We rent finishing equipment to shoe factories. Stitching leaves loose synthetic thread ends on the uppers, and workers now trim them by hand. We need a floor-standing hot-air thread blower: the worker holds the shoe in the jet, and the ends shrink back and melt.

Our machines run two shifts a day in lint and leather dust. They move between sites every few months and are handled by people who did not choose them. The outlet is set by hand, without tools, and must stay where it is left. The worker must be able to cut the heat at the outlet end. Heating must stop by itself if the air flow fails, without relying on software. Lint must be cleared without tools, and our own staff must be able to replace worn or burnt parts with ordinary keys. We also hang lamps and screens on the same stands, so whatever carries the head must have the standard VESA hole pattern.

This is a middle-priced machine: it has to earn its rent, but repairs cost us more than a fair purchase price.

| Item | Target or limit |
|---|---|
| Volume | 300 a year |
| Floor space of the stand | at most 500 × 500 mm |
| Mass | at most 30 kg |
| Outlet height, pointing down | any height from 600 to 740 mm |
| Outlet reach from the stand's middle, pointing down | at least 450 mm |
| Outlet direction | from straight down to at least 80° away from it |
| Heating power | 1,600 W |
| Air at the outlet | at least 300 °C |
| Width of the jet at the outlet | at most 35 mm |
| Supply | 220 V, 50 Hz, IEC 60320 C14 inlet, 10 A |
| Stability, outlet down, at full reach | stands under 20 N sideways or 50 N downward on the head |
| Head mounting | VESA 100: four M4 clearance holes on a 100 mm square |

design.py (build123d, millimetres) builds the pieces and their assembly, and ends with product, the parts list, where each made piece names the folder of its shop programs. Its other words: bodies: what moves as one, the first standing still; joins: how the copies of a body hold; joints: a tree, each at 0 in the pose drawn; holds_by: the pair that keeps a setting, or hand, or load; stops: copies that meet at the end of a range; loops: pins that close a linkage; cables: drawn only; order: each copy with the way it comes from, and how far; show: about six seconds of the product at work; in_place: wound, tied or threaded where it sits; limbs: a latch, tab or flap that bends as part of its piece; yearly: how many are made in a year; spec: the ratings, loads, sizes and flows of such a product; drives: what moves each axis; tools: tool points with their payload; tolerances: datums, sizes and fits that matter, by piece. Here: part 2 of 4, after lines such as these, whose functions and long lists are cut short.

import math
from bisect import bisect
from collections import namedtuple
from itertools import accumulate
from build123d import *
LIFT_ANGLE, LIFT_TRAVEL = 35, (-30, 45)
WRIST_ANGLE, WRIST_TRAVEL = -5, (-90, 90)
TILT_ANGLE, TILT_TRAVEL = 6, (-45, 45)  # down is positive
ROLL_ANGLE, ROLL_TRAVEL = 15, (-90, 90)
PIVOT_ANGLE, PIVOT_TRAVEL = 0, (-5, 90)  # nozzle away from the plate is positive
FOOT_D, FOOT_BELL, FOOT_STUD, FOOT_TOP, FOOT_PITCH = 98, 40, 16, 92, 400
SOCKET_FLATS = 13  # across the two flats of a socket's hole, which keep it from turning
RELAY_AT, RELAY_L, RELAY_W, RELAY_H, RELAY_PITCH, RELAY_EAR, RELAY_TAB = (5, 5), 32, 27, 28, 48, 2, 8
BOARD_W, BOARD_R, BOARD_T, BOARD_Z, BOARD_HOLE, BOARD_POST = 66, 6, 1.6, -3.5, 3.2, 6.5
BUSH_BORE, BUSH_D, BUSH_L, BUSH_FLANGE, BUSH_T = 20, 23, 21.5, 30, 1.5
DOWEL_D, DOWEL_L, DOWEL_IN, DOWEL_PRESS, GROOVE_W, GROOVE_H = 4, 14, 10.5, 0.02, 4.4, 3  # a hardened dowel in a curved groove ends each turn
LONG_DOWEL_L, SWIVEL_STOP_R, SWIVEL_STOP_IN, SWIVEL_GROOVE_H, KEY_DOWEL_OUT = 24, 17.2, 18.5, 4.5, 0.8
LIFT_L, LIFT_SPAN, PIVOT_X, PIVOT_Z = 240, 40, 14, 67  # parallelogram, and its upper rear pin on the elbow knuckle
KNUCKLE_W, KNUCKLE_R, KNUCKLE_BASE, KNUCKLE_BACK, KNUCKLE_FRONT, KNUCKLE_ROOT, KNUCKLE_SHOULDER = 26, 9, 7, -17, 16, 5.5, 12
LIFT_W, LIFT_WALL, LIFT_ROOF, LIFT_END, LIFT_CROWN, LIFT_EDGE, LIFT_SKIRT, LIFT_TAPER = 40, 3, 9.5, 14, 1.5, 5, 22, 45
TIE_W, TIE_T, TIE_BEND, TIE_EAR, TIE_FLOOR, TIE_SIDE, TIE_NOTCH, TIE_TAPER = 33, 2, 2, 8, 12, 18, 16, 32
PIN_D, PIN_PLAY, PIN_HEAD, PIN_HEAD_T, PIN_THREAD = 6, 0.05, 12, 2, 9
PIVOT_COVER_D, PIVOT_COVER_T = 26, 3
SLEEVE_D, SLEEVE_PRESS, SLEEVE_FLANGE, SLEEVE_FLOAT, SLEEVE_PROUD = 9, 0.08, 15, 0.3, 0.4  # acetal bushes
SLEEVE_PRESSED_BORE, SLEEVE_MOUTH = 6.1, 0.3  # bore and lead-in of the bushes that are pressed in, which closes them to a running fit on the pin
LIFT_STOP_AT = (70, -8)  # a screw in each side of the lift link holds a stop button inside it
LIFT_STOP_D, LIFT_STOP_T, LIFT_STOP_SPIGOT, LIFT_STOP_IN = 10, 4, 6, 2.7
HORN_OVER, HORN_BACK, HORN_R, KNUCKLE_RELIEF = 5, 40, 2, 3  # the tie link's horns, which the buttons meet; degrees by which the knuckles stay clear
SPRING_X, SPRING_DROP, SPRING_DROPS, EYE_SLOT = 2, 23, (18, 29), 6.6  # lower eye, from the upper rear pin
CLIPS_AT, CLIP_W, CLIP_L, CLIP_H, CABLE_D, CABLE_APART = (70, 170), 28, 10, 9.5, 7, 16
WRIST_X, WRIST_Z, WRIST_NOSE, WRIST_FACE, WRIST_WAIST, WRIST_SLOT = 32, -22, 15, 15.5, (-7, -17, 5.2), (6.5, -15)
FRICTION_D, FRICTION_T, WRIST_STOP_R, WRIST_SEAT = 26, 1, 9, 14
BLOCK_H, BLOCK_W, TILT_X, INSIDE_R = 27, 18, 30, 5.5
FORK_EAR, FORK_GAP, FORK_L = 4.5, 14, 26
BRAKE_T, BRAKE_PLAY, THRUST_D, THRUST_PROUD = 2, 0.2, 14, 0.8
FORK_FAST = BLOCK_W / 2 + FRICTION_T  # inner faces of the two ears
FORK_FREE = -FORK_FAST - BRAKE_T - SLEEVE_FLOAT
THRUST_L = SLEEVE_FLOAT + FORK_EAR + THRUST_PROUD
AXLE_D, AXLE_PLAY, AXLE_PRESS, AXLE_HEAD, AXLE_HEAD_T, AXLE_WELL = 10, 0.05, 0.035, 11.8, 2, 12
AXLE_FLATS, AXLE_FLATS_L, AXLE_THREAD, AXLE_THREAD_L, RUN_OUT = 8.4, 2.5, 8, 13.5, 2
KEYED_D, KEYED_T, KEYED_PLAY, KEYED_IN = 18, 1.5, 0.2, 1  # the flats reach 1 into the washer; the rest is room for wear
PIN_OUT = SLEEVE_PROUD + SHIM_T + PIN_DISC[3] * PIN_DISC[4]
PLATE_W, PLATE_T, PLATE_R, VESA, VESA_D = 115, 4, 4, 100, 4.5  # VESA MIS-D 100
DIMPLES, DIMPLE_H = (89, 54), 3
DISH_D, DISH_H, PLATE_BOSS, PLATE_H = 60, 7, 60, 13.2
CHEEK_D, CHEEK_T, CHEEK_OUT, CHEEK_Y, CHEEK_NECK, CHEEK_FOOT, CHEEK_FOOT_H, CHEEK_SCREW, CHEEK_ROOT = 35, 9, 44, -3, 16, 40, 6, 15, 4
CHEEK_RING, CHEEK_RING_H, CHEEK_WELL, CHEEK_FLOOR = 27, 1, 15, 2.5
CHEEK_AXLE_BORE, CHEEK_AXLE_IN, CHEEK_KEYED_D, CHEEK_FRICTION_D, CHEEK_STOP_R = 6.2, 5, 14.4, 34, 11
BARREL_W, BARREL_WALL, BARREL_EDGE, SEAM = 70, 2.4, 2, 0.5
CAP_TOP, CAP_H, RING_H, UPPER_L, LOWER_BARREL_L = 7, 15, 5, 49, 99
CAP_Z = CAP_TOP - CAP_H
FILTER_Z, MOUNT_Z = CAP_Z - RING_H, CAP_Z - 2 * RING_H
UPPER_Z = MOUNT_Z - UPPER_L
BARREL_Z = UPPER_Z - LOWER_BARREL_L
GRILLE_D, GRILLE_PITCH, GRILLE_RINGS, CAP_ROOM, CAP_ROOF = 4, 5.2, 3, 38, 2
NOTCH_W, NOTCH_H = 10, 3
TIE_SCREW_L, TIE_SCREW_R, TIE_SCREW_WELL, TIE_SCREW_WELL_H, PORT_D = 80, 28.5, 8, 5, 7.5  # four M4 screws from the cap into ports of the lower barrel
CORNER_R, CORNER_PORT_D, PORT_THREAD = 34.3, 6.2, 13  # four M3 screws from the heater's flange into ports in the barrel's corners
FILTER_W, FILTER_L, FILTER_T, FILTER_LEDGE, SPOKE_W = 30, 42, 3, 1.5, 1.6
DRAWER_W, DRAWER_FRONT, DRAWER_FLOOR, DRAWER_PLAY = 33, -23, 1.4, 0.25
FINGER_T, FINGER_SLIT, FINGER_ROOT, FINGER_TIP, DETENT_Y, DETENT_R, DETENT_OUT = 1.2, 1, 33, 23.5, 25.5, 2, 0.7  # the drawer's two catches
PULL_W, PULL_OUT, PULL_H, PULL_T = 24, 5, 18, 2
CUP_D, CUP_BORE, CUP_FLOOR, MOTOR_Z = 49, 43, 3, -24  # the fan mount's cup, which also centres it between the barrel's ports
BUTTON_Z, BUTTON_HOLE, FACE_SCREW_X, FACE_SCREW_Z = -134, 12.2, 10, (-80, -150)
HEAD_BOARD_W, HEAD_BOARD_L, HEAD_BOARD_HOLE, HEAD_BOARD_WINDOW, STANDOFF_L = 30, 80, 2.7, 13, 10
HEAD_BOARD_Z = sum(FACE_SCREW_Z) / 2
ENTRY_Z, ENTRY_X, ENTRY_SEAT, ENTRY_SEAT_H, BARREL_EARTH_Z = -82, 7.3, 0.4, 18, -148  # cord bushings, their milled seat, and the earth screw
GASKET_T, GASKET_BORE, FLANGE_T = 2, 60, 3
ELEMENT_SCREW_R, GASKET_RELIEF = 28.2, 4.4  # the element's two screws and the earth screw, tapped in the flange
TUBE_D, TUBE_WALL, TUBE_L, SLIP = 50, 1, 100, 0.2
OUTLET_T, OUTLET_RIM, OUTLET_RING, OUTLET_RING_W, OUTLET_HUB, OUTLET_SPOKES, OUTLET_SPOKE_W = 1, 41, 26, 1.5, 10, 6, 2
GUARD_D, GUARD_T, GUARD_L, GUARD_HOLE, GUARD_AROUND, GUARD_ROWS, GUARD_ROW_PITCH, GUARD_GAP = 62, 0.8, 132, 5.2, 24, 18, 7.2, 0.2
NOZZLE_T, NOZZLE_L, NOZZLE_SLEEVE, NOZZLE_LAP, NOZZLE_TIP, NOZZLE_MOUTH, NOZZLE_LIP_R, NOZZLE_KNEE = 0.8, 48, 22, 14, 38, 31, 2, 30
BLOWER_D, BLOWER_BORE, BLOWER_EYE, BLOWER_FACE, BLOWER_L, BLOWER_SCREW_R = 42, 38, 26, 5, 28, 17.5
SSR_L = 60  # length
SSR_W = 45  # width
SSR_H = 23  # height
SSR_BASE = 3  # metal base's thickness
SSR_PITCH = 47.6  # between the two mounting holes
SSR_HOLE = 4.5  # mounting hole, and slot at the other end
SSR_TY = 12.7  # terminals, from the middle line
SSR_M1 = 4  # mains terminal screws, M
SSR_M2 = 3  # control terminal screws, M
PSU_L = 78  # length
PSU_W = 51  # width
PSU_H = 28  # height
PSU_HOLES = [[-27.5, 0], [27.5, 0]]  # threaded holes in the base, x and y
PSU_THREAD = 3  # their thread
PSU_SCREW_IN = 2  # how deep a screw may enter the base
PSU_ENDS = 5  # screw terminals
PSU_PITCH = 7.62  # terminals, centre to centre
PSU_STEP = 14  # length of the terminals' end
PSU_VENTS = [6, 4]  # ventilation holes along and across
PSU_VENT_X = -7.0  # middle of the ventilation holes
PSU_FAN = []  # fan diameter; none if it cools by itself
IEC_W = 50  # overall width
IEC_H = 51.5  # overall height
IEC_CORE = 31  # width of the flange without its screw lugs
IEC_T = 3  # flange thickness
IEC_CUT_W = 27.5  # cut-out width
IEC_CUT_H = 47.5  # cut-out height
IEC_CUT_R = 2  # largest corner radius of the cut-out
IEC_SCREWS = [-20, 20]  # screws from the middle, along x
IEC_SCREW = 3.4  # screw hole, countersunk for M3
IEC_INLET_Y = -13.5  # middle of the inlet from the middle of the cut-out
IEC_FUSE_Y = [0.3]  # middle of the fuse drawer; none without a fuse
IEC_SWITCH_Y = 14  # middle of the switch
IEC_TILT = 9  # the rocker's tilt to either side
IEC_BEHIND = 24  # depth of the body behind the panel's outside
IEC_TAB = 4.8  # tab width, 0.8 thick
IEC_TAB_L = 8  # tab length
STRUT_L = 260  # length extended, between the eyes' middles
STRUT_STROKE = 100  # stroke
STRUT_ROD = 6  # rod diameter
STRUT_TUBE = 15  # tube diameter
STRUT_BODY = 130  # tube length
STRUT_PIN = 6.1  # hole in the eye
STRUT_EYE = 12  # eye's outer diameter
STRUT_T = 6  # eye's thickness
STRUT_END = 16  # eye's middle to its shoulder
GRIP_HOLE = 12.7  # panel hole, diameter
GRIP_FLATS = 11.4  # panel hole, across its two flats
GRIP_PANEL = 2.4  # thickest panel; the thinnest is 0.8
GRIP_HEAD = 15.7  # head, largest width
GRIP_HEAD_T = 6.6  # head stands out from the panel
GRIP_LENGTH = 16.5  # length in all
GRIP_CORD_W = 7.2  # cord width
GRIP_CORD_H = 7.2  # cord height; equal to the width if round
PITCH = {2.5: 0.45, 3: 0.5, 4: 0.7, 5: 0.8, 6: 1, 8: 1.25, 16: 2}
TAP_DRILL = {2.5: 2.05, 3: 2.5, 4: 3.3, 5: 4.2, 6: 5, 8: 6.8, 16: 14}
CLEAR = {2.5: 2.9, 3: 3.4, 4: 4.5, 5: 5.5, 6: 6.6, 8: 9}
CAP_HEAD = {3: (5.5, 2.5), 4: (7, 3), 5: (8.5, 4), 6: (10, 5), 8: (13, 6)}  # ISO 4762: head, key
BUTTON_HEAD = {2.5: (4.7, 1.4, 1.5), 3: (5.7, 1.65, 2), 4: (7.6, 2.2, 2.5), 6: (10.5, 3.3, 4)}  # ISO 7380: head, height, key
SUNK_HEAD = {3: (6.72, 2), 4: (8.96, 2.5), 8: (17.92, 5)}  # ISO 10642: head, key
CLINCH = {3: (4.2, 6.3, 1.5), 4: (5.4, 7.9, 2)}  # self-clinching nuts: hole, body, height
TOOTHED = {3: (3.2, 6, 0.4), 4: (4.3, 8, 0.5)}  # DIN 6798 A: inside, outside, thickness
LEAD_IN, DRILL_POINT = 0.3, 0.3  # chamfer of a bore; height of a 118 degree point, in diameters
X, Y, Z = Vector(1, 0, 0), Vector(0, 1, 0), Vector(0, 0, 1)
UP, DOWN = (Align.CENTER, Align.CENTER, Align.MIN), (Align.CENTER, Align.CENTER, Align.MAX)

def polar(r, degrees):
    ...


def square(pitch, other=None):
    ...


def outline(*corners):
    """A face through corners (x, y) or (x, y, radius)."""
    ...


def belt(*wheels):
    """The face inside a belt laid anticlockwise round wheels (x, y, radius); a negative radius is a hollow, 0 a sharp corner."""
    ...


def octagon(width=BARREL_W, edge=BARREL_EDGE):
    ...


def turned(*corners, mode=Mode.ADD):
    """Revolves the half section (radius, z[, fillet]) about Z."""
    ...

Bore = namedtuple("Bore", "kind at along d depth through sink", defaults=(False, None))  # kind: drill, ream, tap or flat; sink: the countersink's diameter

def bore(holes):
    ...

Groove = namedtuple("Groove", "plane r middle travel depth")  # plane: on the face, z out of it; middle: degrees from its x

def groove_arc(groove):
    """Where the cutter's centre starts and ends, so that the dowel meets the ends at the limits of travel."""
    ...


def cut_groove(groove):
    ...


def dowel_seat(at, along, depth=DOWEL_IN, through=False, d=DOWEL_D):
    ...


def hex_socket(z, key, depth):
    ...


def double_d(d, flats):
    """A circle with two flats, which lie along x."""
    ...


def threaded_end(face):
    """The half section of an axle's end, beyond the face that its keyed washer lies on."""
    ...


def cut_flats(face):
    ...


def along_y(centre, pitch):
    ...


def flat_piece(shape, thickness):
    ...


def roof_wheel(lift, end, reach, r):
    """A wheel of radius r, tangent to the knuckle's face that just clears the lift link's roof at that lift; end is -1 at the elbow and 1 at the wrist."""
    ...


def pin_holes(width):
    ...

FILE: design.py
def make_pivot_cover():
    """A round cap on the head of the lift link's rear pin, whose underside is z = 0."""
    r, well = PIVOT_COVER_D / 2, PIN_HEAD / 2 + 0.1
    with BuildPart() as cover:
        turned((well, 0.2), (r, 0.2), (r, PIVOT_COVER_T, 1.8), (0, PIVOT_COVER_T), (0, PIN_HEAD_T), (well, PIN_HEAD_T))
    return cover.part


def horn(lift, sense):
    """The tooth on the tie link's side that a stop button meets at that lift, square to its path of radius LIFT_SPAN, and the button's room before it"""
    up, ahead = Vector(*polar(1, 90 - lift)), Vector(*polar(sense, -lift))
    touch = Vector(*LIFT_STOP_AT) + up * LIFT_SPAN + ahead * LIFT_STOP_D / 2
    tip, heel = touch + up * HORN_OVER, touch - up * (LIFT_STOP_D / 2 + 1)
    foot, toe = touch - up * touch.Y / up.Y, heel - ahead * LIFT_STOP_D * 2
    return outline((foot.X, 0), (tip.X, tip.Y, HORN_R), (tip.X + sense * HORN_BACK, 0)), outline((heel.X, heel.Y, HORN_R), (tip.X, tip.Y), (toe.X, toe.Y))


def tie_side():
    """A side of the tie link above its bend, in x and z."""
    with BuildSketch() as side:
        add(belt((0, 0, TIE_EAR), (LIFT_L, 0, TIE_EAR), (LIFT_L - TIE_TAPER, TIE_SIDE - TIE_EAR, TIE_EAR), (TIE_TAPER, TIE_SIDE - TIE_EAR, TIE_EAR)))
        for lift, sense in zip(LIFT_TRAVEL, (-1, 1)):
            tooth, room = horn(lift, sense)
            add(room, mode=Mode.SUBTRACT)
            add(tooth)
    return side.sketch


TIE_HOLES = [*pin_holes(TIE_W), *[Bore("drill", (x, 0, -TIE_FLOOR), Z, CLINCH[3][0], TIE_T, True) for x in CLIPS_AT]]


def make_tie_link():
    half, inside = TIE_W / 2, TIE_W / 2 - TIE_T
    floor = outline((-half, -TIE_EAR), (-half, -TIE_FLOOR, TIE_BEND + TIE_T), (half, -TIE_FLOOR, TIE_BEND + TIE_T), (half, -TIE_EAR),
                    (inside, -TIE_EAR), (inside, TIE_T - TIE_FLOOR, TIE_BEND), (-inside, TIE_T - TIE_FLOOR, TIE_BEND), (-inside, -TIE_EAR))
    with BuildPart() as link:
        extrude(Plane.YZ.offset(TIE_NOTCH) * floor, LIFT_L - 2 * TIE_NOTCH, dir=X)
        for y in (half, -inside):
            extrude(Plane.XZ.offset(y) * tie_side(), TIE_T, dir=Y)
        bore(TIE_HOLES)
    return link.part


def bush_section(width, wall, floating=False):
    """In a link's wall, below z = 0; its flange reaches the knuckle. A floating one slides in the wall and stands out of it, so that the springs press on the knuckle and not on the link"""
    r, flange = (SLEEVE_D + (-PIN_PLAY if floating else SLEEVE_PRESS)) / 2, (width - KNUCKLE_W) / 2 - wall
    end, seat = (-wall - SLEEVE_PROUD, SLEEVE_FLOAT) if floating else (0.2 - wall, 0)
    inside = (PIN_D if floating else SLEEVE_PRESSED_BORE) / 2
    mouth = [(inside, end)] if floating else [(inside, end + SLEEVE_MOUTH), (inside + SLEEVE_MOUTH, end)]
    return [*mouth, (r - 0.2, end), (r, end + 0.2), (r, seat), (SLEEVE_FLANGE / 2, seat), (SLEEVE_FLANGE / 2, flange), (inside, flange)]


def make_link_bush(*sizes):
    with BuildPart() as bush:
        turned(*bush_section(*sizes))
    return bush.part


def make_lift_bush():
    return make_link_bush(LIFT_W, LIFT_WALL)


def make_tie_bush():
    return make_link_bush(TIE_W, TIE_T)


def make_lift_sleeve():
    return make_link_bush(LIFT_W, LIFT_WALL, True)


def make_tie_sleeve():
    return make_link_bush(TIE_W, TIE_T, True)


def link_pin_section(width):
    """The head's underside is z = 0; the end stands out by the fitted height of its springs."""
    r, end = (PIN_D - PIN_PLAY) / 2, width + PIN_OUT
    return [(0, -PIN_HEAD_T), (PIN_HEAD / 2 - 0.8, -PIN_HEAD_T), (PIN_HEAD / 2, 0.8 - PIN_HEAD_T), (PIN_HEAD / 2, 0), (r, 0), (r, end - 0.3), (r - 0.3, end), (0, end)]


def link_pin_holes(width):
    return [Bore("tap", (0, 0, width + PIN_OUT), -Z, 3, PIN_THREAD)]


def make_link_pin(width):
    with BuildPart() as pin:
        turned(*link_pin_section(width))
        bore(link_pin_holes(width))
    return pin.part


def make_lift_pin():
    return make_link_pin(LIFT_W)


def make_tie_pin():
    return make_link_pin(TIE_W)


def make_cable_clip():
    """Lies on z = 0 and holds both cables against the tie link, between the elbow's loop and the head's."""
    r = CABLE_D / 2 + 0.3
    with BuildPart() as clip:
        extrude(Plane.YZ * outline((-CLIP_W / 2, 0), (CLIP_W / 2, 0), (CLIP_W / 2, CLIP_H, 5), (-CLIP_W / 2, CLIP_H, 5)), CLIP_L / 2, both=True)
        for y in (-CABLE_APART / 2, CABLE_APART / 2):
            extrude(Plane.YZ * belt((y, -r, r), (y, r, r)), CLIP_L, both=True, mode=Mode.SUBTRACT)
        bore([Bore("drill", (0, 0, CLIP_H), -Z, CLEAR[3], CLIP_H, True)])
    return clip.part


# ======== Wrist ========
def wrist_profile():
    """In x and z, about the upper pin."""
    tip, root = WRIST_X + KNUCKLE_W / 2 + 1, 3.2
    return belt((0, 0, KNUCKLE_R), (*WRIST_WAIST[:2], -WRIST_WAIST[2]), (0, -LIFT_SPAN, TIE_EAR), (tip, WRIST_Z - WRIST_NOSE, 0), (tip, WRIST_Z, 0),
                (WRIST_FACE + root, WRIST_Z + root, -root), roof_wheel(LIFT_TRAVEL[0], 1, WRIST_FACE - 1.5, 1.5))


def wrist_plan():
    return belt((-LIFT_END - KNUCKLE_W / 2, 0, KNUCKLE_W / 2), (WRIST_X, 0, KNUCKLE_W / 2))


def eye_slot():
    return belt((-LIFT_END, 0, EYE_SLOT / 2), (WRIST_SLOT[0], 0, EYE_SLOT / 2))


WRIST_HOLES = [*[Bore("ream", (0, -KNUCKLE_W / 2, z), Y, PIN_D, KNUCKLE_W, True) for z in (0, -LIFT_SPAN)],
               Bore("ream", (WRIST_X, 0, WRIST_Z), -Z, AXLE_D, WRIST_SEAT, True), dowel_seat((WRIST_X + WRIST_STOP_R, 0, WRIST_Z), -Z)]
WRIST_WELL = Bore("flat", (WRIST_X, 0, -LIFT_SPAN - TIE_EAR), Z, AXLE_WELL, LIFT_SPAN + TIE_EAR + WRIST_Z - WRIST_SEAT)


def make_wrist_knuckle():
    with BuildPart() as knuckle:
        extrude(Plane.XZ * wrist_profile(), KNUCKLE_W / 2, both=True)
        extrude(wrist_plan(), 2 * LIFT_SPAN, both=True, mode=Mode.INTERSECT)
        extrude(Plane.XY.offset(WRIST_SLOT[1]) * eye_slot(), LIFT_SPAN, dir=Z, mode=Mode.SUBTRACT)
        bore([*WRIST_HOLES, WRIST_WELL])
    return knuckle.part


def block_plan():
    hub, half, tip = FRICTION_D / 2, BLOCK_W / 2, TILT_X + BLOCK_H / 2 + 1
    neck = math.sqrt((hub + INSIDE_R) ** 2 - (half + INSIDE_R) ** 2) + 1
    return belt((0, 0, hub), (neck, -half - INSIDE_R, -INSIDE_R), (tip, -half, 0), (tip, half, 0), (neck, half + INSIDE_R, -INSIDE_R))


def block_side():
    return belt((-BLOCK_H, BLOCK_H / 2, BLOCK_H / 2), (TILT_X, BLOCK_H / 2, BLOCK_H / 2))


BLOCK_GROOVE = Groove(Plane((0, 0, 0), X, -Z), WRIST_STOP_R, 0, WRIST_TRAVEL, GROOVE_H)
BLOCK_HOLES = [Bore("ream", (0, 0, 0), Z, AXLE_D, BLOCK_H, True), Bore("ream", (TILT_X, BLOCK_W / 2, BLOCK_H / 2), -Y, AXLE_D, BLOCK_W, True),
               dowel_seat((TILT_X - WRIST_STOP_R, BLOCK_W / 2, BLOCK_H / 2), -Y)]


def make_swivel_block():
    with BuildPart() as block:
        extrude(block_plan(), BLOCK_H, dir=Z)
        extrude(Plane.XZ * block_side(), BLOCK_H, both=True, mode=Mode.INTERSECT)
        cut_groove(BLOCK_GROOVE)
        bore(BLOCK_HOLES)
    return block.part


def fork_side():
    """In x and z, about the tilt axis."""
    return belt((0, 0, BLOCK_H / 2), (FORK_L, -BLOCK_H / 2, 0), (FORK_L, BLOCK_H / 2, 0))


def tilt_notch():
    """In x and z: the stop's groove in the fast ear, open to the rear so that the fork slides over the block's dowel."""
    start, end = groove_arc(Groove(Plane.XZ, WRIST_STOP_R, 180, TILT_TRAVEL, FORK_EAR))
    r = GROOVE_W / 2
    return belt(*[(*polar(reach, angle), r) for reach, angle in ((WRIST_STOP_R, start), (FORK_L, start), (FORK_L, end), (WRIST_STOP_R, end))], (0, 0, r + 0.1 - WRIST_STOP_R))


FORK_HOLES = [Bore("ream", (0, FORK_FREE - FORK_EAR, 0), Y, THRUST_D, FORK_EAR, True), Bore("ream", (0, FORK_FAST + FORK_EAR, 0), -Y, AXLE_D, FORK_EAR, True),
              Bore("flat", (FORK_GAP, 0, 0), X, AXLE_WELL, AXLE_HEAD_T)]
ROLL_HOLES = [Bore("ream", (FORK_L, 0, 0), -X, AXLE_D, FORK_L - FORK_GAP, True), dowel_seat((FORK_L, 0, WRIST_STOP_R), -X, FORK_L - FORK_GAP, True)]


def make_tilt_fork():
    with BuildPart() as fork:
        extrude(Plane.XZ.offset(FORK_EAR - FORK_FREE) * fork_side(), FORK_FAST - FORK_FREE + 2 * FORK_EAR, dir=Y)
        with Locations((FORK_GAP, FORK_FREE, 0)):
            Box(2 * BLOCK_H, FORK_FAST - FORK_FREE, 2 * BLOCK_H, align=(Align.MAX, Align.MIN, Align.CENTER), mode=Mode.SUBTRACT)
        extrude(Plane.XZ.offset(-FORK_FAST) * tilt_notch(), FORK_EAR, dir=Y, mode=Mode.SUBTRACT)
        bore(FORK_HOLES + ROLL_HOLES)
    return fork.part


def brake_shape():
    """Floats inside the fork's ear and presses on the friction washer; its flat lies against the fork and turns with it."""
    r, flat = BLOCK_H / 2, FORK_GAP - BRAKE_PLAY
    with BuildSketch() as plate:
        add(belt((0, 0, r), (flat - 1, 1 - r, 1), (flat - 1, r - 1, 1)))
        Circle(AXLE_D / 2 + 0.1, mode=Mode.SUBTRACT)
    return plate.sketch


def make_brake_plate():
    return flat_piece(brake_shape(), BRAKE_T)


THRUST_BORE = Bore("ream", (0, 0, THRUST_L), -Z, AXLE_D, THRUST_L, True, 0)
THRUST_SECTION = [(0, 0), ((THRUST_D - AXLE_PLAY) / 2, 0), ((THRUST_D - AXLE_PLAY) / 2, THRUST_L - LEAD_IN), ((THRUST_D - AXLE_PLAY) / 2 - LEAD_IN, THRUST_L), (0, THRUST_L)]


def make_thrust_sleeve():
    """Carries the springs' force through the ear to the brake plate."""
    with BuildPart() as sleeve:
        turned(*THRUST_SECTION)
        bore([THRUST_BORE])
    return sleeve.part


def friction_shape(outside, axle, stop):
    """It has a hole for the stop dowel"""
    with BuildSketch() as washer:
        Circle(outside / 2)
        Circle(axle / 2 + 0.15, mode=Mode.SUBTRACT)
        with Locations((stop, 0)):
            Circle(DOWEL_D / 2 + 0.15, mode=Mode.SUBTRACT)
    return washer.sketch


def make_friction_washer():
    return flat_piece(friction_shape(FRICTION_D, AXLE_D, WRIST_STOP_R), FRICTION_T)


def make_cheek_washer():
    return flat_piece(friction_shape(CHEEK_FRICTION_D, AXLE_D, CHEEK_STOP_R), FRICTION_T)


# Each axle: its pressed length, and the face that its keyed washer lies on, both from under its head
WRIST_AXLE = (WRIST_SEAT, WRIST_SEAT + FRICTION_T + BLOCK_H)
TILT_AXLE = (FORK_EAR, FORK_EAR + 2 * FORK_FAST + BRAKE_T + THRUST_L)
ROLL_AXLE = (FORK_L - FORK_GAP - AXLE_HEAD_T, FORK_L - FORK_GAP - AXLE_HEAD_T + FRICTION_T + PLATE_H - DISH_H)
CHEEK_FACE = CHEEK_AXLE_IN + FRICTION_T + CHEEK_FLOOR


def axle_section(seat, face):
    head, tight = AXLE_HEAD / 2, (AXLE_D + AXLE_PRESS) / 2
    return [(0, -AXLE_HEAD_T), (head, -AXLE_HEAD_T), (head, 0), (tight, 0), (tight, seat - 0.5), ((AXLE_D - AXLE_PLAY) / 2, seat), *threaded_end(face)]


def make_axle(seat, face):
    with BuildPart() as axle:
        turned(*axle_section(seat, face))
        cut_flats(face)
    return axle.part


def make_wrist_axle():
    return make_axle(*WRIST_AXLE)


def make_tilt_axle():
    """Its seat is knurled, and drawn at the size that it has before"""
    return make_axle(*TILT_AXLE)


def make_roll_axle():
    return make_axle(*ROLL_AXLE)


def cheek_axle_section():
    tight, end = (AXLE_D + AXLE_PRESS) / 2, CHEEK_FACE + KEYED_IN
    return [(0, 0), (tight - LEAD_IN, 0), (tight, 2 * LEAD_IN), (tight, CHEEK_AXLE_IN), ((AXLE_D - AXLE_PLAY) / 2, CHEEK_AXLE_IN + 0.5), *threaded_end(CHEEK_FACE)[:2], (0, end)]


CHEEK_AXLE_HOLE = Bore("drill", (0, 0, CHEEK_FACE + KEYED_IN), -Z, CHEEK_AXLE_BORE, CHEEK_FACE + KEYED_IN, True)


def make_cheek_axle():
    """Hollow: the tension screw passes through it into the cap."""
    with BuildPart() as axle:
        turned(*cheek_axle_section())
        cut_flats(CHEEK_FACE)
        bore([CHEEK_AXLE_HOLE])
    return axle.part


def make_keyed_washer(outside=KEYED_D):
    with BuildPart() as washer:
        with BuildSketch():
            Circle(outside / 2)
            add(double_d(AXLE_D + KEYED_PLAY, AXLE_FLATS + KEYED_PLAY), mode=Mode.SUBTRACT)
        extrude(amount=KEYED_T)
    return washer.part


def make_cheek_keyed_washer():
    return make_keyed_washer(CHEEK_KEYED_D)


# ======== Head plate and cheeks ========
CHEEK_X = BARREL_W / 2 + FRICTION_T
CHEEK_SCREWS = [(x, CHEEK_Y + y) for x, y in square(2 * CHEEK_X + CHEEK_T, 2 * CHEEK_SCREW)]
PLATE_GROOVE = Groove(Plane((0, 0, -PLATE_H), Y, -Z), WRIST_STOP_R, 0, ROLL_TRAVEL, GROOVE_H)
PLATE_HOLES = [*[Bore("drill", (x, y, 0), -Z, VESA_D, PLATE_T, True) for x, y in square(VESA) + CHEEK_SCREWS],
               *[Bore("flat", (x, y, 0), -Z, VESA_D, DIMPLE_H) for x, y in square(*DIMPLES)], Bore("ream", (0, 0, -DISH_H), -Z, AXLE_D, PLATE_H - DISH_H, True)]


def make_head_plate():
    """The front face is z = 0."""
    with BuildPart() as plate:
        with BuildSketch():
            RectangleRounded(PLATE_W, PLATE_W, PLATE_R)
        extrude(amount=-PLATE_T)
        Cylinder(PLATE_BOSS / 2, PLATE_H, align=DOWN)
        Cone(DISH_D / 2 - DISH_H, DISH_D / 2, DISH_H, align=DOWN, mode=Mode.SUBTRACT)
        cut_groove(PLATE_GROOVE)
        bore(PLATE_HOLES)
    return plate.part


def cheek_shape():
    """About the pivot; the foot stands on the plate at -y."""
    sole, instep, neck, toe = -CHEEK_OUT, CHEEK_FOOT_H - CHEEK_OUT, CHEEK_NECK / 2, CHEEK_FOOT / 2
    with BuildSketch() as cheek:
        add(outline((-toe, sole), (toe, sole), (toe, instep, 2), (neck, instep, CHEEK_ROOT), (neck, 0), (-neck, 0), (-neck, instep, CHEEK_ROOT), (-toe, instep, 2)))
        Circle(CHEEK_D / 2)
        fillet([v for v in cheek.vertices() if abs(abs(v.X) - neck) < 0.01 and v.Y > -CHEEK_D / 2], CHEEK_ROOT)
    return cheek.sketch


CHEEK_GROOVE = Groove(Plane((0, 0, 0), Y, -Z), CHEEK_STOP_R, sum(PIVOT_TRAVEL) / 2, PIVOT_TRAVEL, GROOVE_H)
CHEEK_HOLES = [Bore("ream", (0, 0, 0), Z, AXLE_D, CHEEK_FLOOR, True), *[Bore("tap", (s * CHEEK_SCREW, -CHEEK_OUT, CHEEK_T / 2), Y, 4, CHEEK_FOOT_H, True) for s in (-1, 1)]]
CHEEK_WELLS = [Bore("flat", (0, 0, CHEEK_T), -Z, CHEEK_RING, CHEEK_RING_H), Bore("flat", (0, 0, CHEEK_T), -Z, CHEEK_WELL, CHEEK_T - CHEEK_FLOOR)]


def make_cheek():
    with BuildPart() as cheek:
        extrude(cheek_shape(), CHEEK_T, dir=Z)
        cut_groove(CHEEK_GROOVE)
        bore(CHEEK_HOLES + CHEEK_WELLS)
    return cheek.part


# ======== Barrel ========
PORTS = [polar(TIE_SCREW_R, 45 + 90 * k) for k in range(4)]
CORNER_ANGLES = (22.5, 157.5, 202.5, 337.5)
CORNER_PORTS = [polar(CORNER_R, a) for a in CORNER_ANGLES]
GRILLE = [(GRILLE_PITCH * (i + j / 2), GRILLE_PITCH * j * math.sqrt(3) / 2) for j in range(-GRILLE_RINGS, GRILLE_RINGS + 1) for i in range(-GRILLE_RINGS, GRILLE_RINGS + 1) if abs(i + j) <= GRILLE_RINGS]
CAP_ROOM_BORE = Bore("flat", (0, 0, CAP_Z), Z, CAP_ROOM, CAP_H - CAP_ROOF)
CAP_HOLES = [*[Bore("drill", (x, y, CAP_TOP), -Z, GRILLE_D, CAP_ROOF, True) for x, y in GRILLE],
             *[Bore("flat", (x, y, CAP_TOP), -Z, TIE_SCREW_WELL, TIE_SCREW_WELL_H) for x, y in PORTS],
             *[Bore("drill", (x, y, CAP_TOP - TIE_SCREW_WELL_H), -Z, CLEAR[4], CAP_H - TIE_SCREW_WELL_H, True) for x, y in PORTS],
             *[Bore("ream", (s * BARREL_W / 2, 0, 0), -s * X, AXLE_D, CHEEK_AXLE_IN) for s in (-1, 1)],
             *[Bore("tap", (s * (BARREL_W / 2 - CHEEK_AXLE_IN), 0, 0), -s * X, 6, (BARREL_W - CAP_ROOM) / 2 - CHEEK_AXLE_IN + 1, True, 0) for s in (-1, 1)],
             dowel_seat((BARREL_W / 2, -CHEEK_STOP_R, 0), -X), dowel_seat((-BARREL_W / 2, -CHEEK_STOP_R, 0), X, DOWEL_L - KEY_DOWEL_OUT)]


def make_barrel_cap():
    with BuildPart() as cap:
        extrude(Plane.XY.offset(CAP_Z) * octagon(), CAP_H, dir=Z)
        chamfer(cap.faces().filter_by(Axis.Z).edges(), SEAM)
        bore([CAP_ROOM_BORE, *CAP_HOLES])
    return cap.part


def barrel_ring(z):
    """One of the two rings under the cap, with its seams and the tie screws' holes."""
    with BuildPart() as ring:
        extrude(Plane.XY.offset(z) * octagon(), RING_H, dir=Z)
        chamfer(ring.faces().filter_by(Axis.Z).edges(), SEAM)
        bore([Bore("drill", (x, y, z), Z, CLEAR[4], RING_H, True) for x, y in PORTS])
    return ring.part


def filter_shape(grown=0):
    with BuildSketch() as pad:
        RectangleRounded(FILTER_W + 2 * grown, FILTER_L + 2 * grown, 5 + grown)
    return pad.sketch


def make_air_filter():
    return flat_piece(filter_shape(), FILTER_T)


DETENTS = [(s * (DRAWER_W / 2 + DETENT_OUT - DETENT_R), DETENT_Y, FILTER_Z) for s in (-1, 1)]


def make_filter_ring():
    """Open to the back for the filter's drawer, with a hollow for each of its catches; the notch in front lets a blade push the drawer out."""
    ring = barrel_ring(FILTER_Z)
    with BuildPart() as holder:
        add(ring)
        with Locations((0, DRAWER_FRONT - DRAWER_PLAY, FILTER_Z)):
            Box(DRAWER_W + 2 * DRAWER_PLAY, BARREL_W, RING_H, align=(Align.CENTER, Align.MIN, Align.MIN), mode=Mode.SUBTRACT)
        with Locations(*DETENTS):
            Cylinder(DETENT_R + 0.1, RING_H, align=UP, mode=Mode.SUBTRACT)
        with Locations((0, -BARREL_W / 2, CAP_Z)):
            Box(NOTCH_W, BARREL_W / 2, NOTCH_H, align=(Align.CENTER, Align.MIN, Align.MAX), mode=Mode.SUBTRACT)
    return holder.part


def make_filter_drawer():
    """Carries the foam pad; it is drawn out by its pull with the barrel swung forward, and clicks home on two sprung fingers"""
    half, back, top = DRAWER_W / 2, BARREL_W / 2, CAP_Z - DRAWER_PLAY
    out, low, finger = back + PULL_OUT, top - PULL_H, half - FINGER_T
    slit = [(half + 1, FINGER_TIP), (finger, FINGER_TIP), (finger, FINGER_ROOT), (finger - FINGER_SLIT, FINGER_ROOT), (finger - FINGER_SLIT, FINGER_TIP - FINGER_SLIT), (half + 1, FINGER_TIP - FINGER_SLIT)]
    with BuildPart() as drawer:
        with BuildSketch(Plane.XY.offset(FILTER_Z)):
            add(outline((-half, DRAWER_FRONT, 3), (half, DRAWER_FRONT, 3), (half, back, 1), (-half, back, 1)))
            with Locations(*[detent[:2] for detent in DETENTS]):
                Circle(DETENT_R)
            add([outline(*[(s * x, y) for x, y in slit]) for s in (-1, 1)], mode=Mode.SUBTRACT)
        extrude(amount=top - FILTER_Z)
        extrude(Plane.YZ * outline((back, FILTER_Z), (out - PULL_T, FILTER_Z, 1), (out - PULL_T, low, 0.8), (out, low, 0.8), (out, top, 3), (back, top)), PULL_W / 2, both=True)
        extrude(Plane.XY.offset(FILTER_Z + DRAWER_FLOOR) * filter_shape(0.1), RING_H, dir=Z, mode=Mode.SUBTRACT)
        with BuildSketch(Plane.XY.offset(FILTER_Z)):
            add(filter_shape(-FILTER_LEDGE))
            with PolarLocations(0, 2, angular_range=180):
                Rectangle(FILTER_L, SPOKE_W, mode=Mode.SUBTRACT)
        extrude(amount=DRAWER_FLOOR, mode=Mode.SUBTRACT)
    return drawer.part


BLOWER_SCREWS = [polar(BLOWER_SCREW_R, a) for a in (90, 210, 330)]


def make_fan_mount():
    """The second ring, with a cup that leads the air from the filter to the blower, which hangs under it"""
    ring, floor = barrel_ring(MOUNT_Z), MOTOR_Z + CUP_FLOOR
    with BuildPart() as mount:
        add(ring)
        turned((0, MOTOR_Z), (CUP_D / 2 - 0.8, MOTOR_Z), (CUP_D / 2, MOTOR_Z + 0.8), (CUP_D / 2, MOUNT_Z), (0, MOUNT_Z))
        bore([Bore("flat", (0, 0, FILTER_Z), -Z, CUP_BORE, FILTER_Z - floor), Bore("drill", (0, 0, floor), -Z, BLOWER_EYE, CUP_FLOOR, True, BLOWER_EYE + 3),
              *[Bore("drill", (x, y, floor), -Z, CLEAR[2.5], CUP_FLOOR, True) for x, y in BLOWER_SCREWS]])
    return mount.part


def barrel_section():
    """An octagonal tube with eight open screw ports."""
    with BuildSketch() as section:
        add(octagon())
        add(octagon(BARREL_W - 2 * BARREL_WALL, 1), mode=Mode.SUBTRACT)
        for reach, angles, boss, d in ((TIE_SCREW_R, range(45, 360, 90), PORT_D, 4), (CORNER_R, CORNER_ANGLES, CORNER_PORT_D, 3)):
            with Locations(*[Location(polar(reach, a), a) for a in angles]):
                Circle(boss / 2)
                if reach < BARREL_W / 2 - BARREL_WALL:
                    Rectangle(BARREL_W / 2 - reach - 1, boss, align=(Align.MIN, Align.CENTER))
                Circle(TAP_DRILL[d] / 2, mode=Mode.SUBTRACT)
                Rectangle(boss, 0.4 * d, align=(Align.MAX, Align.CENTER), mode=Mode.SUBTRACT)
    return section.sketch


def make_barrel_tube(z, length):
    with BuildPart() as tube:
        extrude(Plane.XY.offset(z) * barrel_section(), length, dir=Z)
        chamfer([edge for end in tube.faces().filter_by(Axis.Z) for edge in end.outer_wire().edges()], SEAM)
    return tube.part


UPPER_HOLES = [Bore("drill", (x, y, z), along, CLEAR[4], UPPER_L / 2 + 1, True) for x, y in PORTS for z, along in ((UPPER_Z, Z), (MOUNT_Z, -Z))]  # from both ends


def make_upper_barrel():
    tube = make_barrel_tube(UPPER_Z, UPPER_L)
    with BuildPart() as barrel:
        add(tube)
        bore(UPPER_HOLES)
    return barrel.part


def entry_shape():
    """The holes of the two cord bushings, in x and z"""
    with BuildSketch() as holes:
        with Locations((-ENTRY_X, ENTRY_Z), (ENTRY_X, ENTRY_Z)):
            add(double_d(GRIP_HOLE, GRIP_FLATS), rotation=90)
    return holes.sketch


FACE_SCREWS = [(s * FACE_SCREW_X, z) for z in FACE_SCREW_Z for s in (-1, 1)]

BARREL_HOLES = [Bore("drill", (0, -BARREL_W / 2, BUTTON_Z), Y, BUTTON_HOLE, BARREL_WALL, True), *[Bore("drill", (x, -BARREL_W / 2, z), Y, CLEAR[2.5], BARREL_WALL, True) for x, z in FACE_SCREWS],
                Bore("drill", (0, BARREL_W / 2, BARREL_EARTH_Z), -Y, CLEAR[3], BARREL_WALL, True)]
PORT_HOLES = [*[Bore("tap", (x, y, UPPER_Z), -Z, 4, PORT_THREAD) for x, y in PORTS], *[Bore("tap", (x, y, BARREL_Z), Z, 3, PORT_THREAD) for x, y in CORNER_PORTS]]


def make_lower_barrel():
    tube = make_barrel_tube(BARREL_Z, LOWER_BARREL_L)
    with BuildPart() as barrel:
        add(tube)
        extrude(Plane.XZ.offset(-BARREL_W / 2) * entry_shape(), BARREL_WALL + 0.5, dir=-Y, mode=Mode.SUBTRACT)
        with Locations((0, BARREL_W / 2, ENTRY_Z)):
            Box(BARREL_W, 2 * ENTRY_SEAT, ENTRY_SEAT_H, mode=Mode.SUBTRACT)
        bore(BARREL_HOLES + PORT_HOLES)
    return barrel.part


HEAD_BOARD_SCREWS = [(x, z - HEAD_BOARD_Z) for x, z in FACE_SCREWS]


def make_head_board():
    """y runs up the barrel; the button's body passes through the window"""
    with BuildPart() as board:
        with BuildSketch():
            RectangleRounded(HEAD_BOARD_W, HEAD_BOARD_L, 2)
            with Locations(*HEAD_BOARD_SCREWS):
                Circle(HEAD_BOARD_HOLE / 2, mode=Mode.SUBTRACT)
            with Locations((0, BUTTON_Z - HEAD_BOARD_Z)):
                Circle(HEAD_BOARD_WINDOW / 2, mode=Mode.SUBTRACT)
        extrude(amount=BOARD_T)
    return board.part


# ======== Hot end ========
ELEMENT_SCREWS, FLANGE_EARTH_AT = [(s * ELEMENT_SCREW_R, 0) for s in (-1, 1)], (0, ELEMENT_SCREW_R)


def end_shape(opening):
    with BuildSketch() as end:
        add(octagon())
        Circle(opening / 2, mode=Mode.SUBTRACT)
    return end.sketch


def make_thermal_gasket():
    with BuildPart() as gasket:
        with BuildSketch():
            add(end_shape(GASKET_BORE))
            with Locations(*CORNER_PORTS):
                Circle(CLEAR[3] / 2, mode=Mode.SUBTRACT)
            with Locations(*ELEMENT_SCREWS, FLANGE_EARTH_AT):
                Circle(GASKET_RELIEF, mode=Mode.SUBTRACT)
        extrude(amount=GASKET_T)
    return gasket.part


FLANGE_HOLES = [*[Bore("drill", (x, y, FLANGE_T), -Z, CLEAR[3], FLANGE_T, True) for x, y in CORNER_PORTS],
                *[Bore("tap", (x, y, FLANGE_T), -Z, 3, FLANGE_T, True, 0) for x, y in (*ELEMENT_SCREWS, FLANGE_EARTH_AT)]]


def make_heater_flange():
    with BuildPart() as flange:
        extrude(end_shape(TUBE_D + SLIP), FLANGE_T, dir=Z)
        bore(FLANGE_HOLES)
    return flange.part


def make_ring(inside, outside, height):
    with BuildPart() as ring:
        Cylinder(outside / 2, height, align=UP)
        Cylinder(inside / 2, height, align=UP, mode=Mode.SUBTRACT)
    return ring.part


def make_heater_tube():
    return make_ring(TUBE_D - 2 * TUBE_WALL, TUBE_D, TUBE_L)


def outlet_shape():
    """Carries the mica sleeve, and keeps a finger from the coils"""
    with BuildSketch() as grille:
        Circle(TUBE_D / 2 - 0.2)
        Circle(OUTLET_RIM / 2, mode=Mode.SUBTRACT)
        Circle((OUTLET_RING + OUTLET_RING_W) / 2)
        Circle((OUTLET_RING - OUTLET_RING_W) / 2, mode=Mode.SUBTRACT)
        Circle(OUTLET_HUB / 2)
        with PolarLocations(0, OUTLET_SPOKES // 2, 30, 180):
            Rectangle(OUTLET_RIM + 1, OUTLET_SPOKE_W)
    return grille.sketch


def make_outlet_grille():
    return flat_piece(outlet_shape(), OUTLET_T)


def guard_holes():
    """Degrees from the seam, and height; the seam keeps a plain margin."""
    step, first = 360 / GUARD_AROUND, (GUARD_L - (GUARD_ROWS - 1) * GUARD_ROW_PITCH) / 2
    return [((k + 1 - row % 2 / 2) * step, first + row * GUARD_ROW_PITCH) for row in range(GUARD_ROWS) for k in range(GUARD_AROUND - 1 + row % 2)]


def make_guard():
    """Rolled sheet; the welded seam lies at +x."""
    ring = make_ring(GUARD_D - 2 * GUARD_T, GUARD_D, GUARD_L)
    with BuildPart() as guard:
        add(ring)
        Box(GUARD_D, GUARD_GAP, GUARD_L, align=(Align.MIN, Align.CENTER, Align.MIN), mode=Mode.SUBTRACT)
        with Locations(*[Plane((*polar(GUARD_D / 2, a), z), z_dir=(*polar(1, a), 0)) for a, z in guard_holes()]):
            Cylinder(GUARD_HOLE / 2, 4 * GUARD_T, mode=Mode.SUBTRACT)
    return guard.part


def nozzle_wall(grown):
    """The inside of the nozzle from its lip up (radius, z, fillet), grown outward; the lip's inner face is z = 0."""
    tip, sleeve, knee = NOZZLE_TIP / 2, (TUBE_D + SLIP) / 2, NOZZLE_L - NOZZLE_SLEEVE
    slope = math.atan2(sleeve - tip, knee)
    return [(NOZZLE_MOUTH / 2, -grown), (tip + grown * (1 / math.cos(slope) - math.tan(slope)), -grown, NOZZLE_LIP_R + grown),
            (sleeve + grown, knee - grown * math.tan(slope / 2), NOZZLE_KNEE + grown), (sleeve + grown, NOZZLE_L)]


def make_nozzle():
    with BuildPart() as nozzle:
        turned(*nozzle_wall(NOZZLE_T), *nozzle_wall(0)[::-1])
    return nozzle.part


# ======== Bought parts ========
def shank(d, length, top=0):
    lead = 0.6 * PITCH.get(d, 0.5)
    return [(0, -length), (d / 2 - lead, -length), (d / 2, lead - length), (d / 2, top)]


def make_cap_screw(d, length):
    head, key = CAP_HEAD[d]
    with BuildPart() as screw:
        turned(*shank(d, length), (head / 2, 0), (head / 2, 0.9 * d), (0.45 * head, d), (0, d))
        hex_socket(d, key, 0.55 * d)
    return screw.part


def make_button_screw(d, length):
    head, high, key = BUTTON_HEAD[d]
    with BuildPart() as screw:
        turned(*shank(d, length), (head / 2, 0), (head / 2, 0.15 * high), (0.42 * head, 0.6 * high), (0.62 * key, high), (0, high))
        hex_socket(high, key, 0.6 * high)
    return screw.part


def make_sunk_screw(d, length):
    head, key = SUNK_HEAD[d]
    with BuildPart() as screw:
        turned(*shank(d, length, (d - head) / 2), (head / 2, 0), (0, 0))
        hex_socket(0, key, 0.4 * d)
    return screw.part


def make_tapping_screw():
    with BuildPart() as screw:
        turned((0, -9.5), (0.3, -9.5), (1.45, -7.2), (1.45, 0), (2.75, 0), (2.75, 1.4), (1.8, 2.4), (0, 2.4))
        with Locations((0, 0, 2.4)):
            with PolarLocations(0, 2, angular_range=180):
                Box(3, 0.7, 2.4, mode=Mode.SUBTRACT)
    return screw.part


def make_nut(d, flats, high, collar=0):
    with BuildPart() as nut:
        with BuildSketch():
            RegularPolygon(flats / 2, 6, major_radius=False)
        extrude(amount=high)
        if collar:
            Cylinder(0.46 * flats, high + collar, align=UP)
        Cylinder(d / 2, high + collar, align=UP, mode=Mode.SUBTRACT)
    return nut.part


def make_disc_spring(outside, inside, thick, fitted):
    """DIN 2093, drawn pressed to its fitted height; the outer edge stands on z = 0."""
    with BuildPart() as disc:
        turned((outside / 2, 0), (outside / 2, thick), (inside / 2, fitted), (inside / 2, fitted - thick))
    return disc.part


def make_dowel(d, length):
    with BuildPart() as dowel:
        turned((0, 0), (0.4 * d, 0), (d / 2, 0.1 * d), (d / 2, length - 0.1 * d), (0.4 * d, length), (0, length))
    return dowel.part


def make_stud(d, length):
    """Pressed in from the sheet's far face, z = 0."""
    with BuildPart() as stud:
        turned((0, 0), *[(r, -z) for r, z in shank(d, length)[::-1]])
    return stud.part


def make_clinch_nut(d):
    hole, body, high = CLINCH[d]
    with BuildPart() as nut:
        turned((d / 2, -0.9), (hole / 2, -0.9), (hole / 2, 0), (body / 2, 0), (body / 2, high), (d / 2, high))
    return nut.part


def make_toothed_washer(d):
    """Drawn pressed flat, without its teeth"""
    return make_ring(*TOOTHED[d])


def make_insert():
    with BuildPart() as insert:
        turned((1.5, -5), (2, -5), (2, 0), (1.5, 0))
    return insert.part


def make_foot_pad():
    """A bell of rubber in a steel shell."""
    r = FOOT_D / 2
    with BuildPart() as pad:
        turned((0, 0), (r, 0, 2), (r, 8, 2), (r - 4, 11), (r - 9, 24, 14), (r - 26, FOOT_BELL - 4, 6), (FOOT_STUD, FOOT_BELL - 4), (FOOT_STUD - 2, FOOT_BELL), (0, FOOT_BELL))
    return pad.part


def make_foot_stud():
    with BuildPart() as stud:
        turned((0, FOOT_BELL), (FOOT_STUD / 2, FOOT_BELL), (FOOT_STUD / 2, FOOT_TOP - 2), (FOOT_STUD / 2 - 2, FOOT_TOP), (0, FOOT_TOP))
        with BuildSketch(Plane.XY.offset(FOOT_BELL)):
            RegularPolygon(12, 6, major_radius=False)
        extrude(amount=6)
    return stud.part


def make_swivel_bush():
    """The flange's underside seats on z = 0."""
    end = BUSH_T - BUSH_L
    with BuildPart() as bush:
        turned((BUSH_BORE / 2, end), (BUSH_D / 2 - 0.7, end), (BUSH_D / 2, end + 1.2), (BUSH_D / 2, 0), (BUSH_FLANGE / 2, 0), (BUSH_FLANGE / 2, BUSH_T), (BUSH_BORE / 2 + 0.45, BUSH_T), (BUSH_BORE / 2, BUSH_T - 0.45))
    return bush.part


def make_ssr_base():
    with BuildPart() as base:
        with Locations((0, 0, SSR_BASE / 2)):
            Box(SSR_L, SSR_W, SSR_BASE)
        fillet(base.edges().filter_by(Axis.Z), 2)
        with Locations((-SSR_PITCH / 2, 0, SSR_BASE), (SSR_PITCH / 2, 0, SSR_BASE)):
            Hole(SSR_HOLE / 2)
        with Locations((SSR_PITCH / 2 + 10, 0, SSR_BASE / 2)):
            Box(20, SSR_HOLE, SSR_BASE, mode=Mode.SUBTRACT)
    return base.part


def make_ssr_body():
    tall = SSR_H - SSR_BASE
    seat = SSR_BASE + 0.55 * tall  # the terminals' level
    with BuildPart() as body:
        with Locations((0, 0, SSR_BASE + tall / 2)):
            Box(SSR_L - 1, SSR_W - 1, tall)
        fillet(body.edges().filter_by(Axis.Z), 2)
        fillet(body.faces().sort_by(Axis.Z)[-1].edges(), 0.8)
        for end in (-1, 1):
            with Locations((end * SSR_PITCH / 2, 0, SSR_BASE + tall / 2)):  # room for the mounting screw's head
                Cylinder(SSR_HOLE + 0.5, tall, mode=Mode.SUBTRACT)
            with Locations((end * (SSR_PITCH / 2 + 10), 0, SSR_BASE + tall / 2)):
                Box(20, 2 * SSR_HOLE + 1, tall, mode=Mode.SUBTRACT)
            with Locations(*[(end * (SSR_PITCH / 2 + 3), side * SSR_TY, seat + 10) for side in (-1, 1)]):
                Box(17, 11, 20, mode=Mode.SUBTRACT)
        with Locations((8, 0, SSR_H)):
            Cylinder(1.5, 2, mode=Mode.SUBTRACT)
    return body.part


def make_ssr_terminals():
    seat = SSR_BASE + 0.55 * (SSR_H - SSR_BASE)
    with BuildPart() as terminals:
        for end, size in ((-1, SSR_M1), (1, SSR_M2)):
            for side in (-1, 1):
                with Locations((end * (SSR_PITCH / 2 + 0.5), side * SSR_TY, seat + 0.5)):
                    Box(10, 9, 1)
                with Locations((end * (SSR_PITCH / 2 + 0.5), side * SSR_TY, seat + 1 + 0.35 * size)):
                    Cylinder(size, 0.7 * size)
                with Locations((end * (SSR_PITCH / 2 + 0.5), side * SSR_TY, seat + 1 + 0.7 * size)):
                    Box(0.3 * size, 1.3 * size, 0.6 * size, mode=Mode.SUBTRACT)
                    Box(1.3 * size, 0.3 * size, 0.6 * size, mode=Mode.SUBTRACT)
    return terminals.part


def make_ssr_lamp():
    with BuildPart() as lamp:
        with Locations((8, 0, SSR_H - 0.5)):
            Cylinder(1.5, 1)
    return lamp.part


def make_psu_supply():
    edge = PSU_L / 2 - PSU_STEP  # the cover ends here, the terminals begin
    side = -PSU_W / 2 + 3 + PSU_ENDS * PSU_PITCH / 2  # middle of the terminals
    low = Align.CENTER, Align.CENTER, Align.MIN
    with BuildPart() as supply:
        with Locations((-PSU_STEP / 2, 0, 0)):
            Box(PSU_L - PSU_STEP, PSU_W, PSU_H, align=low)
        Box(PSU_L, PSU_W, 1.5, align=low)
        with Locations((edge + PSU_STEP / 2 - 1, side, 0)):
            Box(PSU_STEP - 2, PSU_ENDS * PSU_PITCH + 1.5, PSU_H - 13, align=low)
        with Locations(*[(edge + PSU_STEP / 2 - 1, side + (k - PSU_ENDS / 2) * PSU_PITCH, 0) for k in range(PSU_ENDS + 1)]):
            Box(PSU_STEP - 2, 1.5, PSU_H - 5, align=low)
        with Locations(*[(edge + PSU_STEP / 2, side + (k + 0.5 - PSU_ENDS / 2) * PSU_PITCH, PSU_H - 13) for k in range(PSU_ENDS)]):
            Cylinder(PSU_PITCH * 0.35, 2.5, align=low)  # terminal screws
        with Locations(*[(edge + PSU_STEP / 2, side + (k + 0.5 - PSU_ENDS / 2) * PSU_PITCH, PSU_H - 10.5) for k in range(PSU_ENDS)]):
            Box(PSU_PITCH * 0.6, 1, 1.6, mode=Mode.SUBTRACT)
        with Locations(Location((edge, PSU_W / 2 - 5, PSU_H / 2), (0, 90, 0))):
            Cylinder(2.5, 4, align=low)  # trims the output voltage
        with Locations((PSU_VENT_X, 0, PSU_H)):
            with GridLocations(8, 8, *PSU_VENTS):
                Cylinder(2.5, 2, mode=Mode.SUBTRACT)
        for fan in PSU_FAN:
            with BuildSketch(Plane.XY.offset(PSU_H)):
                with Locations((-PSU_L / 2 + fan / 2 + 8, 0)):
                    for r in (1, 0.78, 0.56):
                        Circle(r * fan / 2)
                        Circle(r * fan / 2 - 4, mode=Mode.SUBTRACT)
                    Rectangle(fan, 3, mode=Mode.SUBTRACT)
                    Rectangle(3, fan, mode=Mode.SUBTRACT)
            extrude(amount=-1, mode=Mode.SUBTRACT)
        with Locations(*[(x, y, 0) for x, y in PSU_HOLES]):
            Cylinder(PSU_THREAD / 2, PSU_SCREW_IN, align=low, mode=Mode.SUBTRACT)
    return supply.part


def make_psu_terminal_cover():
    edge = PSU_L / 2 - PSU_STEP
    with BuildPart() as cover:
        with Locations((edge + 0.3, -PSU_W / 2 + 3 + PSU_ENDS * PSU_PITCH / 2, PSU_H - 0.5)):
            Box(PSU_STEP - 0.3, PSU_ENDS * PSU_PITCH + 1.5, 1.2, align=(Align.MIN, Align.CENTER, Align.MAX))
        with Locations((PSU_L / 2, -PSU_W / 2 + 3 + PSU_ENDS * PSU_PITCH / 2, PSU_H - 0.5)):
            Box(1.2, PSU_ENDS * PSU_PITCH + 1.5, 7, align=(Align.MAX, Align.CENTER, Align.MAX))
    return cover.part


def make_iec_inlet():
    floor = IEC_T - 16.5  # the pins stand on it
    with BuildPart() as inlet:
        with BuildSketch():
            RectangleRounded(IEC_CORE, IEC_H, 2)
            for x in IEC_SCREWS:
                with Locations((x, 0)):
                    Circle(IEC_W / 2 - abs(x))
            make_hull()
        extrude(amount=IEC_T)
        with BuildSketch():
            RectangleRounded(IEC_CUT_W - 0.4, IEC_CUT_H - 0.4, IEC_CUT_R + 0.3)
        extrude(amount=-IEC_BEHIND)
        with BuildSketch(Plane.XY.offset(IEC_T)):
            with Locations((0, IEC_INLET_Y)):
                Polygon((-12.3, -8.3), (12.3, -8.3), (12.3, 3.3), (7.3, 8.3), (-7.3, 8.3), (-12.3, 3.3), align=None)
        extrude(amount=-16.5, mode=Mode.SUBTRACT)
        with Locations((-7, IEC_INLET_Y - 2, floor - 0.5), (7, IEC_INLET_Y - 2, floor - 0.5), (0, IEC_INLET_Y + 2, floor - 0.5)):
            Box(2, 4, 15.5, align=(Align.CENTER, Align.CENTER, Align.MIN))
        with Locations((-7, IEC_INLET_Y - 2, -IEC_BEHIND), (7, IEC_INLET_Y - 2, -IEC_BEHIND), (0, IEC_INLET_Y + 2, -IEC_BEHIND), *[(x, IEC_SWITCH_Y + y, -IEC_BEHIND) for x in (-4, 4) for y in (-3.5, 3.5)]):
            Box(0.8, IEC_TAB, 2 * IEC_TAB_L)
        with Locations((0, IEC_SWITCH_Y, IEC_T)):
            Box(19.2, 13, 18, mode=Mode.SUBTRACT)  # the rocker's well
        for x in IEC_SCREWS:
            with Locations((x, 0, IEC_T)):
                CounterSinkHole(IEC_SCREW / 2, SUNK_HEAD[3][0] / 2, counter_sink_angle=90)
        for y in IEC_FUSE_Y:
            with BuildSketch(Plane.XY.offset(IEC_T)):
                with Locations((0, y)):
                    Rectangle(24, 8)
                    Rectangle(23, 7, mode=Mode.SUBTRACT)
                with Locations((0, y - 3)):
                    Rectangle(7, 2)  # notch to pull the drawer out
            extrude(amount=-1.5, mode=Mode.SUBTRACT)
    return inlet.part


def make_iec_rocker():
    with BuildPart() as rocker:
        with BuildSketch(Plane.XZ):
            Polygon((-8.8, 3.2), (0, 1.8), (8.8, 3.2), (8.2, -3), (-8.2, -3), align=None)
        extrude(amount=6.3, both=True)
    return rocker.part.moved(Location((0, IEC_SWITCH_Y, IEC_T - 1), (0, -IEC_TILT, 0)))


def strut_helper(x, way):
    with BuildPart() as eye:  # a flat eye at x, its neck pointing along way
        Cylinder(STRUT_EYE / 2, STRUT_T)
        with Locations((way * (STRUT_END - 3) / 2, 0, 0)):
            Box(STRUT_END - 3, 0.8 * STRUT_EYE, STRUT_T)
        with Locations(Location((way * (STRUT_END - 1.5), 0, 0), (0, 90, 0))):
            Cylinder(0.45 * STRUT_EYE, 3)  # the round shoulder
        Cylinder(STRUT_PIN / 2, STRUT_T, mode=Mode.SUBTRACT)
    return eye.part.moved(Location((x, 0, 0)))


def make_strut_tube():
    with BuildPart() as tube:
        with Locations(Location((STRUT_END, 0, 0), (0, 90, 0))):
            Cylinder(STRUT_TUBE / 2, STRUT_BODY, align=(Align.CENTER, Align.CENTER, Align.MIN))
        fillet(tube.faces().sort_by(Axis.X)[0].edges(), 0.2 * STRUT_TUBE)
        fillet(tube.faces().sort_by(Axis.X)[-1].edges(), 0.1 * STRUT_TUBE)
        with Locations(Location((STRUT_END + STRUT_BODY - 0.6 * STRUT_TUBE, 0, 0), (0, 90, 0))):
            Torus(STRUT_TUBE / 2 + 0.6, 1.2, mode=Mode.SUBTRACT)  # the groove rolled in to hold the rod's guide
        with Locations(Location((STRUT_END + STRUT_BODY, 0, 0), (0, 90, 0))):
            Cylinder(STRUT_ROD / 2 + 0.1, STRUT_BODY - 6, align=(Align.CENTER, Align.CENTER, Align.MAX), mode=Mode.SUBTRACT)
        add(strut_helper(0, 1))
    return tube.part


def make_strut_rod():
    with BuildPart() as rod:
        with Locations(Location((STRUT_L - STRUT_END, 0, 0), (0, 90, 0))):
            Cylinder(STRUT_ROD / 2, STRUT_L - 2 * STRUT_END - 8 - STRUT_STROKE, align=(Align.CENTER, Align.CENTER, Align.MAX))  # its inner end stops short of the tube's end when pushed in
        add(strut_helper(STRUT_L, -1))
    return rod.part


def make_grip_bushing():
    tail, corner = GRIP_LENGTH - GRIP_HEAD_T, min(GRIP_CORD_W, GRIP_CORD_H) / 2 - 0.01
    with BuildPart() as bushing:
        Cylinder(GRIP_HOLE / 2 - 0.1, GRIP_PANEL + 0.1, align=(Align.CENTER, Align.CENTER, Align.MAX))
        with Locations((0, 0, -tail)):
            Cone(GRIP_HOLE / 2 - 0.9, GRIP_HOLE / 2 + 0.5, tail - GRIP_PANEL - 0.1, align=(Align.CENTER, Align.CENTER, Align.MIN))  # snaps behind the panel
        Box(2 * GRIP_HOLE, GRIP_FLATS - 0.2, 2 * GRIP_LENGTH, mode=Mode.INTERSECT)
        with BuildSketch():
            Circle(GRIP_HEAD / 2)
            Rectangle(GRIP_HEAD, GRIP_FLATS + 2.4, mode=Mode.INTERSECT)
        extrude(amount=GRIP_HEAD_T)
        fillet(bushing.faces().sort_by(Axis.Z)[-1].edges(), 0.8)
        with BuildSketch(Plane.XY.offset(-tail)):
            RectangleRounded(GRIP_CORD_W, GRIP_CORD_H, corner)
        extrude(amount=GRIP_LENGTH, mode=Mode.SUBTRACT)
        for y, z in ((0.5, -tail), (-0.5, -0.35 * tail), (0.5, 0.4 * GRIP_HEAD_T)):
            with BuildSketch(Plane.XY.offset(z)):
                with Locations((0, y)):
                    RectangleRounded(GRIP_CORD_W, GRIP_CORD_H, corner)
            extrude(amount=0.4 * tail, mode=Mode.SUBTRACT)  # what stays between are the ridges that bend and grip the cord
        with Locations((0, 0, -tail)):
            Box(2 * GRIP_HOLE, 0.3, tail, align=(Align.CENTER, Align.CENTER, Align.MIN), mode=Mode.SUBTRACT)  # split between the halves
        with Locations((0, 0, 0)):
            Box(GRIP_HEAD, 0.3, GRIP_HEAD_T, align=(Align.MAX, Align.CENTER, Align.MIN), mode=Mode.SUBTRACT)  # the other side of the head is the hinge
    return bushing.part


RELAY_TABS = {"common": (7, 10), "contact": (-7, 10), "coil plus": (7, -10), "coil minus": (-7, -10)}


def make_safety_relay():
    with BuildPart() as relay:
        Box(RELAY_W, RELAY_L, RELAY_H, align=UP)
        with BuildSketch():
            SlotCenterToCenter(RELAY_PITCH, 11, rotation=90)
            with Locations(*along_y((0, 0), RELAY_PITCH)):
                Circle(CLEAR[4] / 2, mode=Mode.SUBTRACT)
        extrude(amount=RELAY_EAR)
        with Locations(*[(x, y, RELAY_H) for x, y in RELAY_TABS.values()]):
            Box(6.3, 0.8, RELAY_TAB, align=UP)
    return relay.part


LUG_T, LUG_END, LUG_AXIS = 0.8, 18, 2.5


def make_earth_lug(hole, ring):
    with BuildPart() as lug:
        with BuildSketch():
            Circle(ring / 2)
            Rectangle(9, 3.4, align=(Align.MIN, Align.CENTER))
            Circle(hole / 2, mode=Mode.SUBTRACT)
        extrude(amount=LUG_T)
        with Locations(Location((LUG_END, 0, LUG_AXIS), (0, 90, 0))):
            Cylinder(LUG_AXIS - 0.05, 10.5, align=DOWN)
    return lug.part


SOCKET_D, SOCKET_BEHIND, SOCKET_PIN, SOCKET_PIN_R, SOCKET_NOSE = 14, 9, 5, 3.5, 10


def make_socket(poles):
    """The flange seats on z = 0; the key in its nose lets the plug in one way only."""
    with BuildPart() as socket:
        turned((0, -SOCKET_BEHIND), (SOCKET_D / 2, -SOCKET_BEHIND), (SOCKET_D / 2, 0), (9, 0), (9, 2), (6, 2), (6, SOCKET_NOSE), (4.6, SOCKET_NOSE), (4.6, 3), (0, 3))
        with Locations(*[(0, s * (SOCKET_FLATS - 0.2 + SOCKET_D) / 2, 0) for s in (-1, 1)]):
            Box(SOCKET_D, SOCKET_D, SOCKET_BEHIND, align=DOWN, mode=Mode.SUBTRACT)
        with Locations((0, 4.4, 3)):
            Box(1.2, 1.4, SOCKET_NOSE - 3, align=UP)
        with Locations((0, 0, -SOCKET_BEHIND)):
            with PolarLocations(SOCKET_PIN_R, poles, 90):
                Cylinder(1, SOCKET_PIN, align=DOWN)
    return socket.part
